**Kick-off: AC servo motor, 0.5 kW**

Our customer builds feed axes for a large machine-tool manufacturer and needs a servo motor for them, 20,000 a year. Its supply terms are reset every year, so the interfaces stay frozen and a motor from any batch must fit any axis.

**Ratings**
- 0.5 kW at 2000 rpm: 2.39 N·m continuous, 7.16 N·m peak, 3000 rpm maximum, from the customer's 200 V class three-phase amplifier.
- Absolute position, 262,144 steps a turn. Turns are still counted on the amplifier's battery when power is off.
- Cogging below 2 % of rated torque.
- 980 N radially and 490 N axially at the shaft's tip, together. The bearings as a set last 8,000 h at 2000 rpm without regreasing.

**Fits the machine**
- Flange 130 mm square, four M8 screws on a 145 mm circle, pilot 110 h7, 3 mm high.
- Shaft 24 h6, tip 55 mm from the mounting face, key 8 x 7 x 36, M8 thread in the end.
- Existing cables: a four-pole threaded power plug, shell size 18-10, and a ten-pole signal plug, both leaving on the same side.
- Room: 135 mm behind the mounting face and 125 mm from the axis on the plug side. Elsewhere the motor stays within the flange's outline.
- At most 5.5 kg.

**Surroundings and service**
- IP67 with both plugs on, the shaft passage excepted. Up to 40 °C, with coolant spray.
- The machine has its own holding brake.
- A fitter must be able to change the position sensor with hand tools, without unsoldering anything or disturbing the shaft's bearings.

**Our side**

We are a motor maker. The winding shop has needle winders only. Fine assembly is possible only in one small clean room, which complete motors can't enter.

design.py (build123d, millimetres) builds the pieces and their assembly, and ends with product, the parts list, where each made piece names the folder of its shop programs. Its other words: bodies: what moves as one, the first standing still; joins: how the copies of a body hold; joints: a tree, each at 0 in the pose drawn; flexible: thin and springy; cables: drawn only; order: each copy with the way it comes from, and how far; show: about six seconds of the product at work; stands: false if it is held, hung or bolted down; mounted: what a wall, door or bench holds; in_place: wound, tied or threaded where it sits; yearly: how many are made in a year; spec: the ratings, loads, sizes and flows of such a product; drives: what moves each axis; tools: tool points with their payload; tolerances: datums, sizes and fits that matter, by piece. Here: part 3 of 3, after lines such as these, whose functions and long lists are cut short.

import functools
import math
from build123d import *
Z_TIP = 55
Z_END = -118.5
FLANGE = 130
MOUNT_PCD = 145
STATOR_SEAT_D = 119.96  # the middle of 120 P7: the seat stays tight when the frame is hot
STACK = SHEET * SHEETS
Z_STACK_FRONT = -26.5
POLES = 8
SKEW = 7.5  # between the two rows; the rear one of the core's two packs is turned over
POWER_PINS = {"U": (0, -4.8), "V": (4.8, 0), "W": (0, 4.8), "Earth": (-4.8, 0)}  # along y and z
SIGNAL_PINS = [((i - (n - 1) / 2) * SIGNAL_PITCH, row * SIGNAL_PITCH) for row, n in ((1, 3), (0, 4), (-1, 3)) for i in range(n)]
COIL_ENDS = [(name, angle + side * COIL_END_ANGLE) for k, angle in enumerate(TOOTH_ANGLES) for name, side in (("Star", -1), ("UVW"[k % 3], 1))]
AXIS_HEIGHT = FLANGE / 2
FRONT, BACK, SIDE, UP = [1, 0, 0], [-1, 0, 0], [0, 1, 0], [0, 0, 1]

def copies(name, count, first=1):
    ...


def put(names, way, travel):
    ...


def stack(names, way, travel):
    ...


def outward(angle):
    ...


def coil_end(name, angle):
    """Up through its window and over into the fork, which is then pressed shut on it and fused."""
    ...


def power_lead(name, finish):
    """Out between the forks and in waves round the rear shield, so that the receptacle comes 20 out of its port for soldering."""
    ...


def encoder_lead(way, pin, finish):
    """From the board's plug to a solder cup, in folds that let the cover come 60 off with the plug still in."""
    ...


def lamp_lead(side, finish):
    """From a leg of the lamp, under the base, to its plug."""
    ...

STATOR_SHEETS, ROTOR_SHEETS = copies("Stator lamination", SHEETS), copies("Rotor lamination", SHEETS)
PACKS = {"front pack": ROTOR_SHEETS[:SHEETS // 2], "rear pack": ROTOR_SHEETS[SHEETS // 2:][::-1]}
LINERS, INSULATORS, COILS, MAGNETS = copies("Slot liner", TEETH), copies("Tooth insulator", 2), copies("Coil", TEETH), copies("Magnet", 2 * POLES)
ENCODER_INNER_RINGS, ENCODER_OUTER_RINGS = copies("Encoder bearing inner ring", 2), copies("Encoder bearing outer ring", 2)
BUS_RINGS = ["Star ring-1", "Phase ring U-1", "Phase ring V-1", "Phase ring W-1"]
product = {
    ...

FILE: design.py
    # Supplies, all from the servo amplifier, which holds their fuses and overload trip, and whose contactor the emergency stop opens:
    #   three phases, 200 V class, 2.9 A rated and 8.7 A peak: power receptacle, leads U, V, W of 1.25 mm2, phase rings, four coils in parallel, star ring
    #   protective earth: power receptacle, green lead, ring terminal on the rear shield
    #   5 V, 0.1 A and battery 3.6 V, 50 uA: encoder receptacle, six wires with the RS-485 pair and the shield, plug on the encoder board
    # Wires are fused in forks, soldered to lugs, cups and legs, crimped in terminal and plugs, and laced; sleeves and lacing are not drawn
    "cables": [
        *[coil_end(name, angle) for name, angle in COIL_ENDS],
        *[power_lead(name, finish) for name, finish in (("U", "red plastic"), ("V", "white plastic"), ("W", "black plastic"), ("Earth", "green plastic"))],
        *[encoder_lead(way, pin, f"{colour} plastic") for way, (pin, colour) in enumerate(zip((3, 7, 4, 5, 9, 6), ("grey", "orange", "blue", "yellow", "black", "red")))],
        lamp_lead(1, "red plastic"),
        lamp_lead(-1, "black plastic"),
    ],
    "order": [
        {"group": "stator", "steps": [
            {"put": STATOR_SHEETS[:1]},
            *stack(STATOR_SHEETS[1:], FRONT, 20),
            put(LINERS, FRONT, 40),
            put(INSULATORS[0], FRONT, 20),
            put(INSULATORS[1], BACK, 20),
            {"put": COILS, "in_place": "wound"},
            put("Connection ring-1", BACK, 20),
            put(BUS_RINGS, BACK, 20),
        ]},
        {"group": "rear shield", "steps": [
            {"put": ["Rear shield-1"]},
            put(["Earth terminal-1", "Earth terminal sleeve-1"], FRONT, 30),
            *stack(["Middle lock washer-1", "Earth screw-1"], FRONT, 40),
        ]},
        *[{"group": name, "steps": [{"put": pack[:1]}, *stack(pack[1:], way, 5)]} for (name, pack), way in zip(PACKS.items(), (BACK, FRONT))],
        {"group": "rotor", "steps": [
            {"put": ["Shaft-1"]},
            *stack(["Rotor key-1", "Hub pin-1"], outward(90), 20),
            *stack([*[f"@{name}" for name in PACKS], "Rotor end ring-1"], BACK, 80),
            *[put(magnet, outward(360 * k / POLES + (SKEW if k < POLES else -SKEW) / 2), 15) for k, magnet in enumerate(MAGNETS)],
            {"put": ["Magnet band-1"], "in_place": "wound"},
            put(["Rear bearing inner ring-1", "Rear bearing outer ring-1"], BACK, 40),
            put("Front shield-1", FRONT, 90),
            put(["Front bearing inner ring-1", "Front bearing outer ring-1"], FRONT, 90),
            *stack(["Circlip-1", "Bearing shim-1", "Bearing cap-1"], FRONT, 70),
            put(copies("Cap screw", 4), FRONT, 30),
        ]},
        {"group": "spindle", "steps": [
            {"put": ["Encoder hub-1"]},
            *stack([[ENCODER_INNER_RINGS[1], ENCODER_OUTER_RINGS[1]], "Encoder shim-1", [ENCODER_INNER_RINGS[0], ENCODER_OUTER_RINGS[0]]], FRONT, 20),
        ]},
        {"group": "board", "steps": [{"put": ["Encoder board-1"]}, put("Board socket-1", BACK, 10), put(["Photodiode array-1", "Lamp socket-1"], FRONT, 10)]},
        {"group": "encoder", "steps": [
            {"put": ["Encoder base-1"]},
            put([*copies("Board dowel", 2), "Scanning mask-1"], BACK, 15),
            put("Encoder LED-1", FRONT, 15),
            *stack(["@spindle", "Code disc-1", "Turn count magnet-1", "@board", copies("Small lock washer", 3, 15), copies("Board screw", 3)], BACK, 25),
            *stack(["Lamp plug-1", "Encoder coupling-1", copies("Coupling screw", 2)], FRONT, 20),
        ]},
        {"group": "cover", "steps": [
            {"put": ["Encoder cover-1"]},
            put("Encoder gasket-1", SIDE, 15),
            put(["Encoder receptacle shell-1", "Encoder receptacle insert-1", *copies("Encoder receptacle pin", len(SIGNAL_PINS))], SIDE, 25),
            put(copies("Small lock washer", 4, 9), SIDE, 25),
            put(copies("Encoder receptacle screw", 4), SIDE, 25),
        ]},
        {"put": ["Frame-1"]},
        put("Stator pin-1", BACK, 15),
        put("@stator", FRONT, 70),  # into the warmed frame, whose spigots are then finished
        put("Frame O-ring-1", FRONT, 15),
        put("Frame O-ring-2", BACK, 15),
        put("@rear shield", BACK, 30),
        put(copies("Large lock washer", 4, 5), BACK, 20),
        put(copies("Rear screw", 4), BACK, 50),
        put("Wave washer-1", FRONT, 90),
        put("@rotor", FRONT, 100),
        put(copies("Large lock washer", 4), FRONT, 20),
        put(copies("Front screw", 4), FRONT, 40),
        put("Power gasket-1", SIDE, 15),
        put(["Power receptacle shell-1", "Power receptacle insert-1", *copies("Power receptacle pin", len(POWER_PINS))], SIDE, 30),
        put(copies("Small lock washer", 4, 5), SIDE, 30),
        put(copies("Power receptacle screw", 4), SIDE, 30),
        put("Cover O-ring-1", BACK, 15),
        *stack(["@encoder", "Hub washer-1", "Middle lock washer-2", "Hub screw-1", copies("Base washer", 2), copies("Small lock washer", 2, 13), copies("Base screw", 2)], BACK, 30),
        {"put": ["Board plug-1"], "path": [[0, 5, 0], [-10, 0, 0]]},
        put("@cover", BACK, 40),
        put(copies("Small lock washer", 4), BACK, 45),
        put(copies("Cover screw", 4), BACK, 45),
        put("Output key-1", outward(90), 20),
        put("Rating label-1", UP, 10),
    ],
    "show": [
        {"move": {"shaft": 90}, "seconds": 0.7},
        {"move": {"shaft": 180}, "seconds": 0.7},
        {"move": {"shaft": -180}, "seconds": 1.4},
        {"move": {"shaft": 1080}, "seconds": 3.2},
    ],
    "stands": False,
    "mounted": ["Front shield-1"],
    "tolerances": {"Frame": {"features": [{"at": [STATOR_SEAT_D / 2, 0, Z_STACK_FRONT - STACK / 2], "size": "JS7"}]}},  # the stator's seat
    "spec": {
        "grams": 4800,
        "size": [Z_TIP - Z_END, None, FLANGE],
        "mates": [["Front shield-1", f"PCD {MOUNT_PCD}"], ["Shaft-1", "M8"]],
        "volts": 200,
        "watts": 500,
        "ip": 67,  # with both plugs on, and not at the shaft
        "loads": [
            {"on": "Shaft-1", "newtons": 980, "way": [0, 0, -1], "at": [Z_TIP, 0, AXIS_HEIGHT]},
            {"on": "Shaft-1", "newtons": 490, "way": BACK, "at": [Z_TIP, 0, AXIS_HEIGHT]},
            {"joint": "shaft", "newton_metres": 7.16},
        ],
    },
}
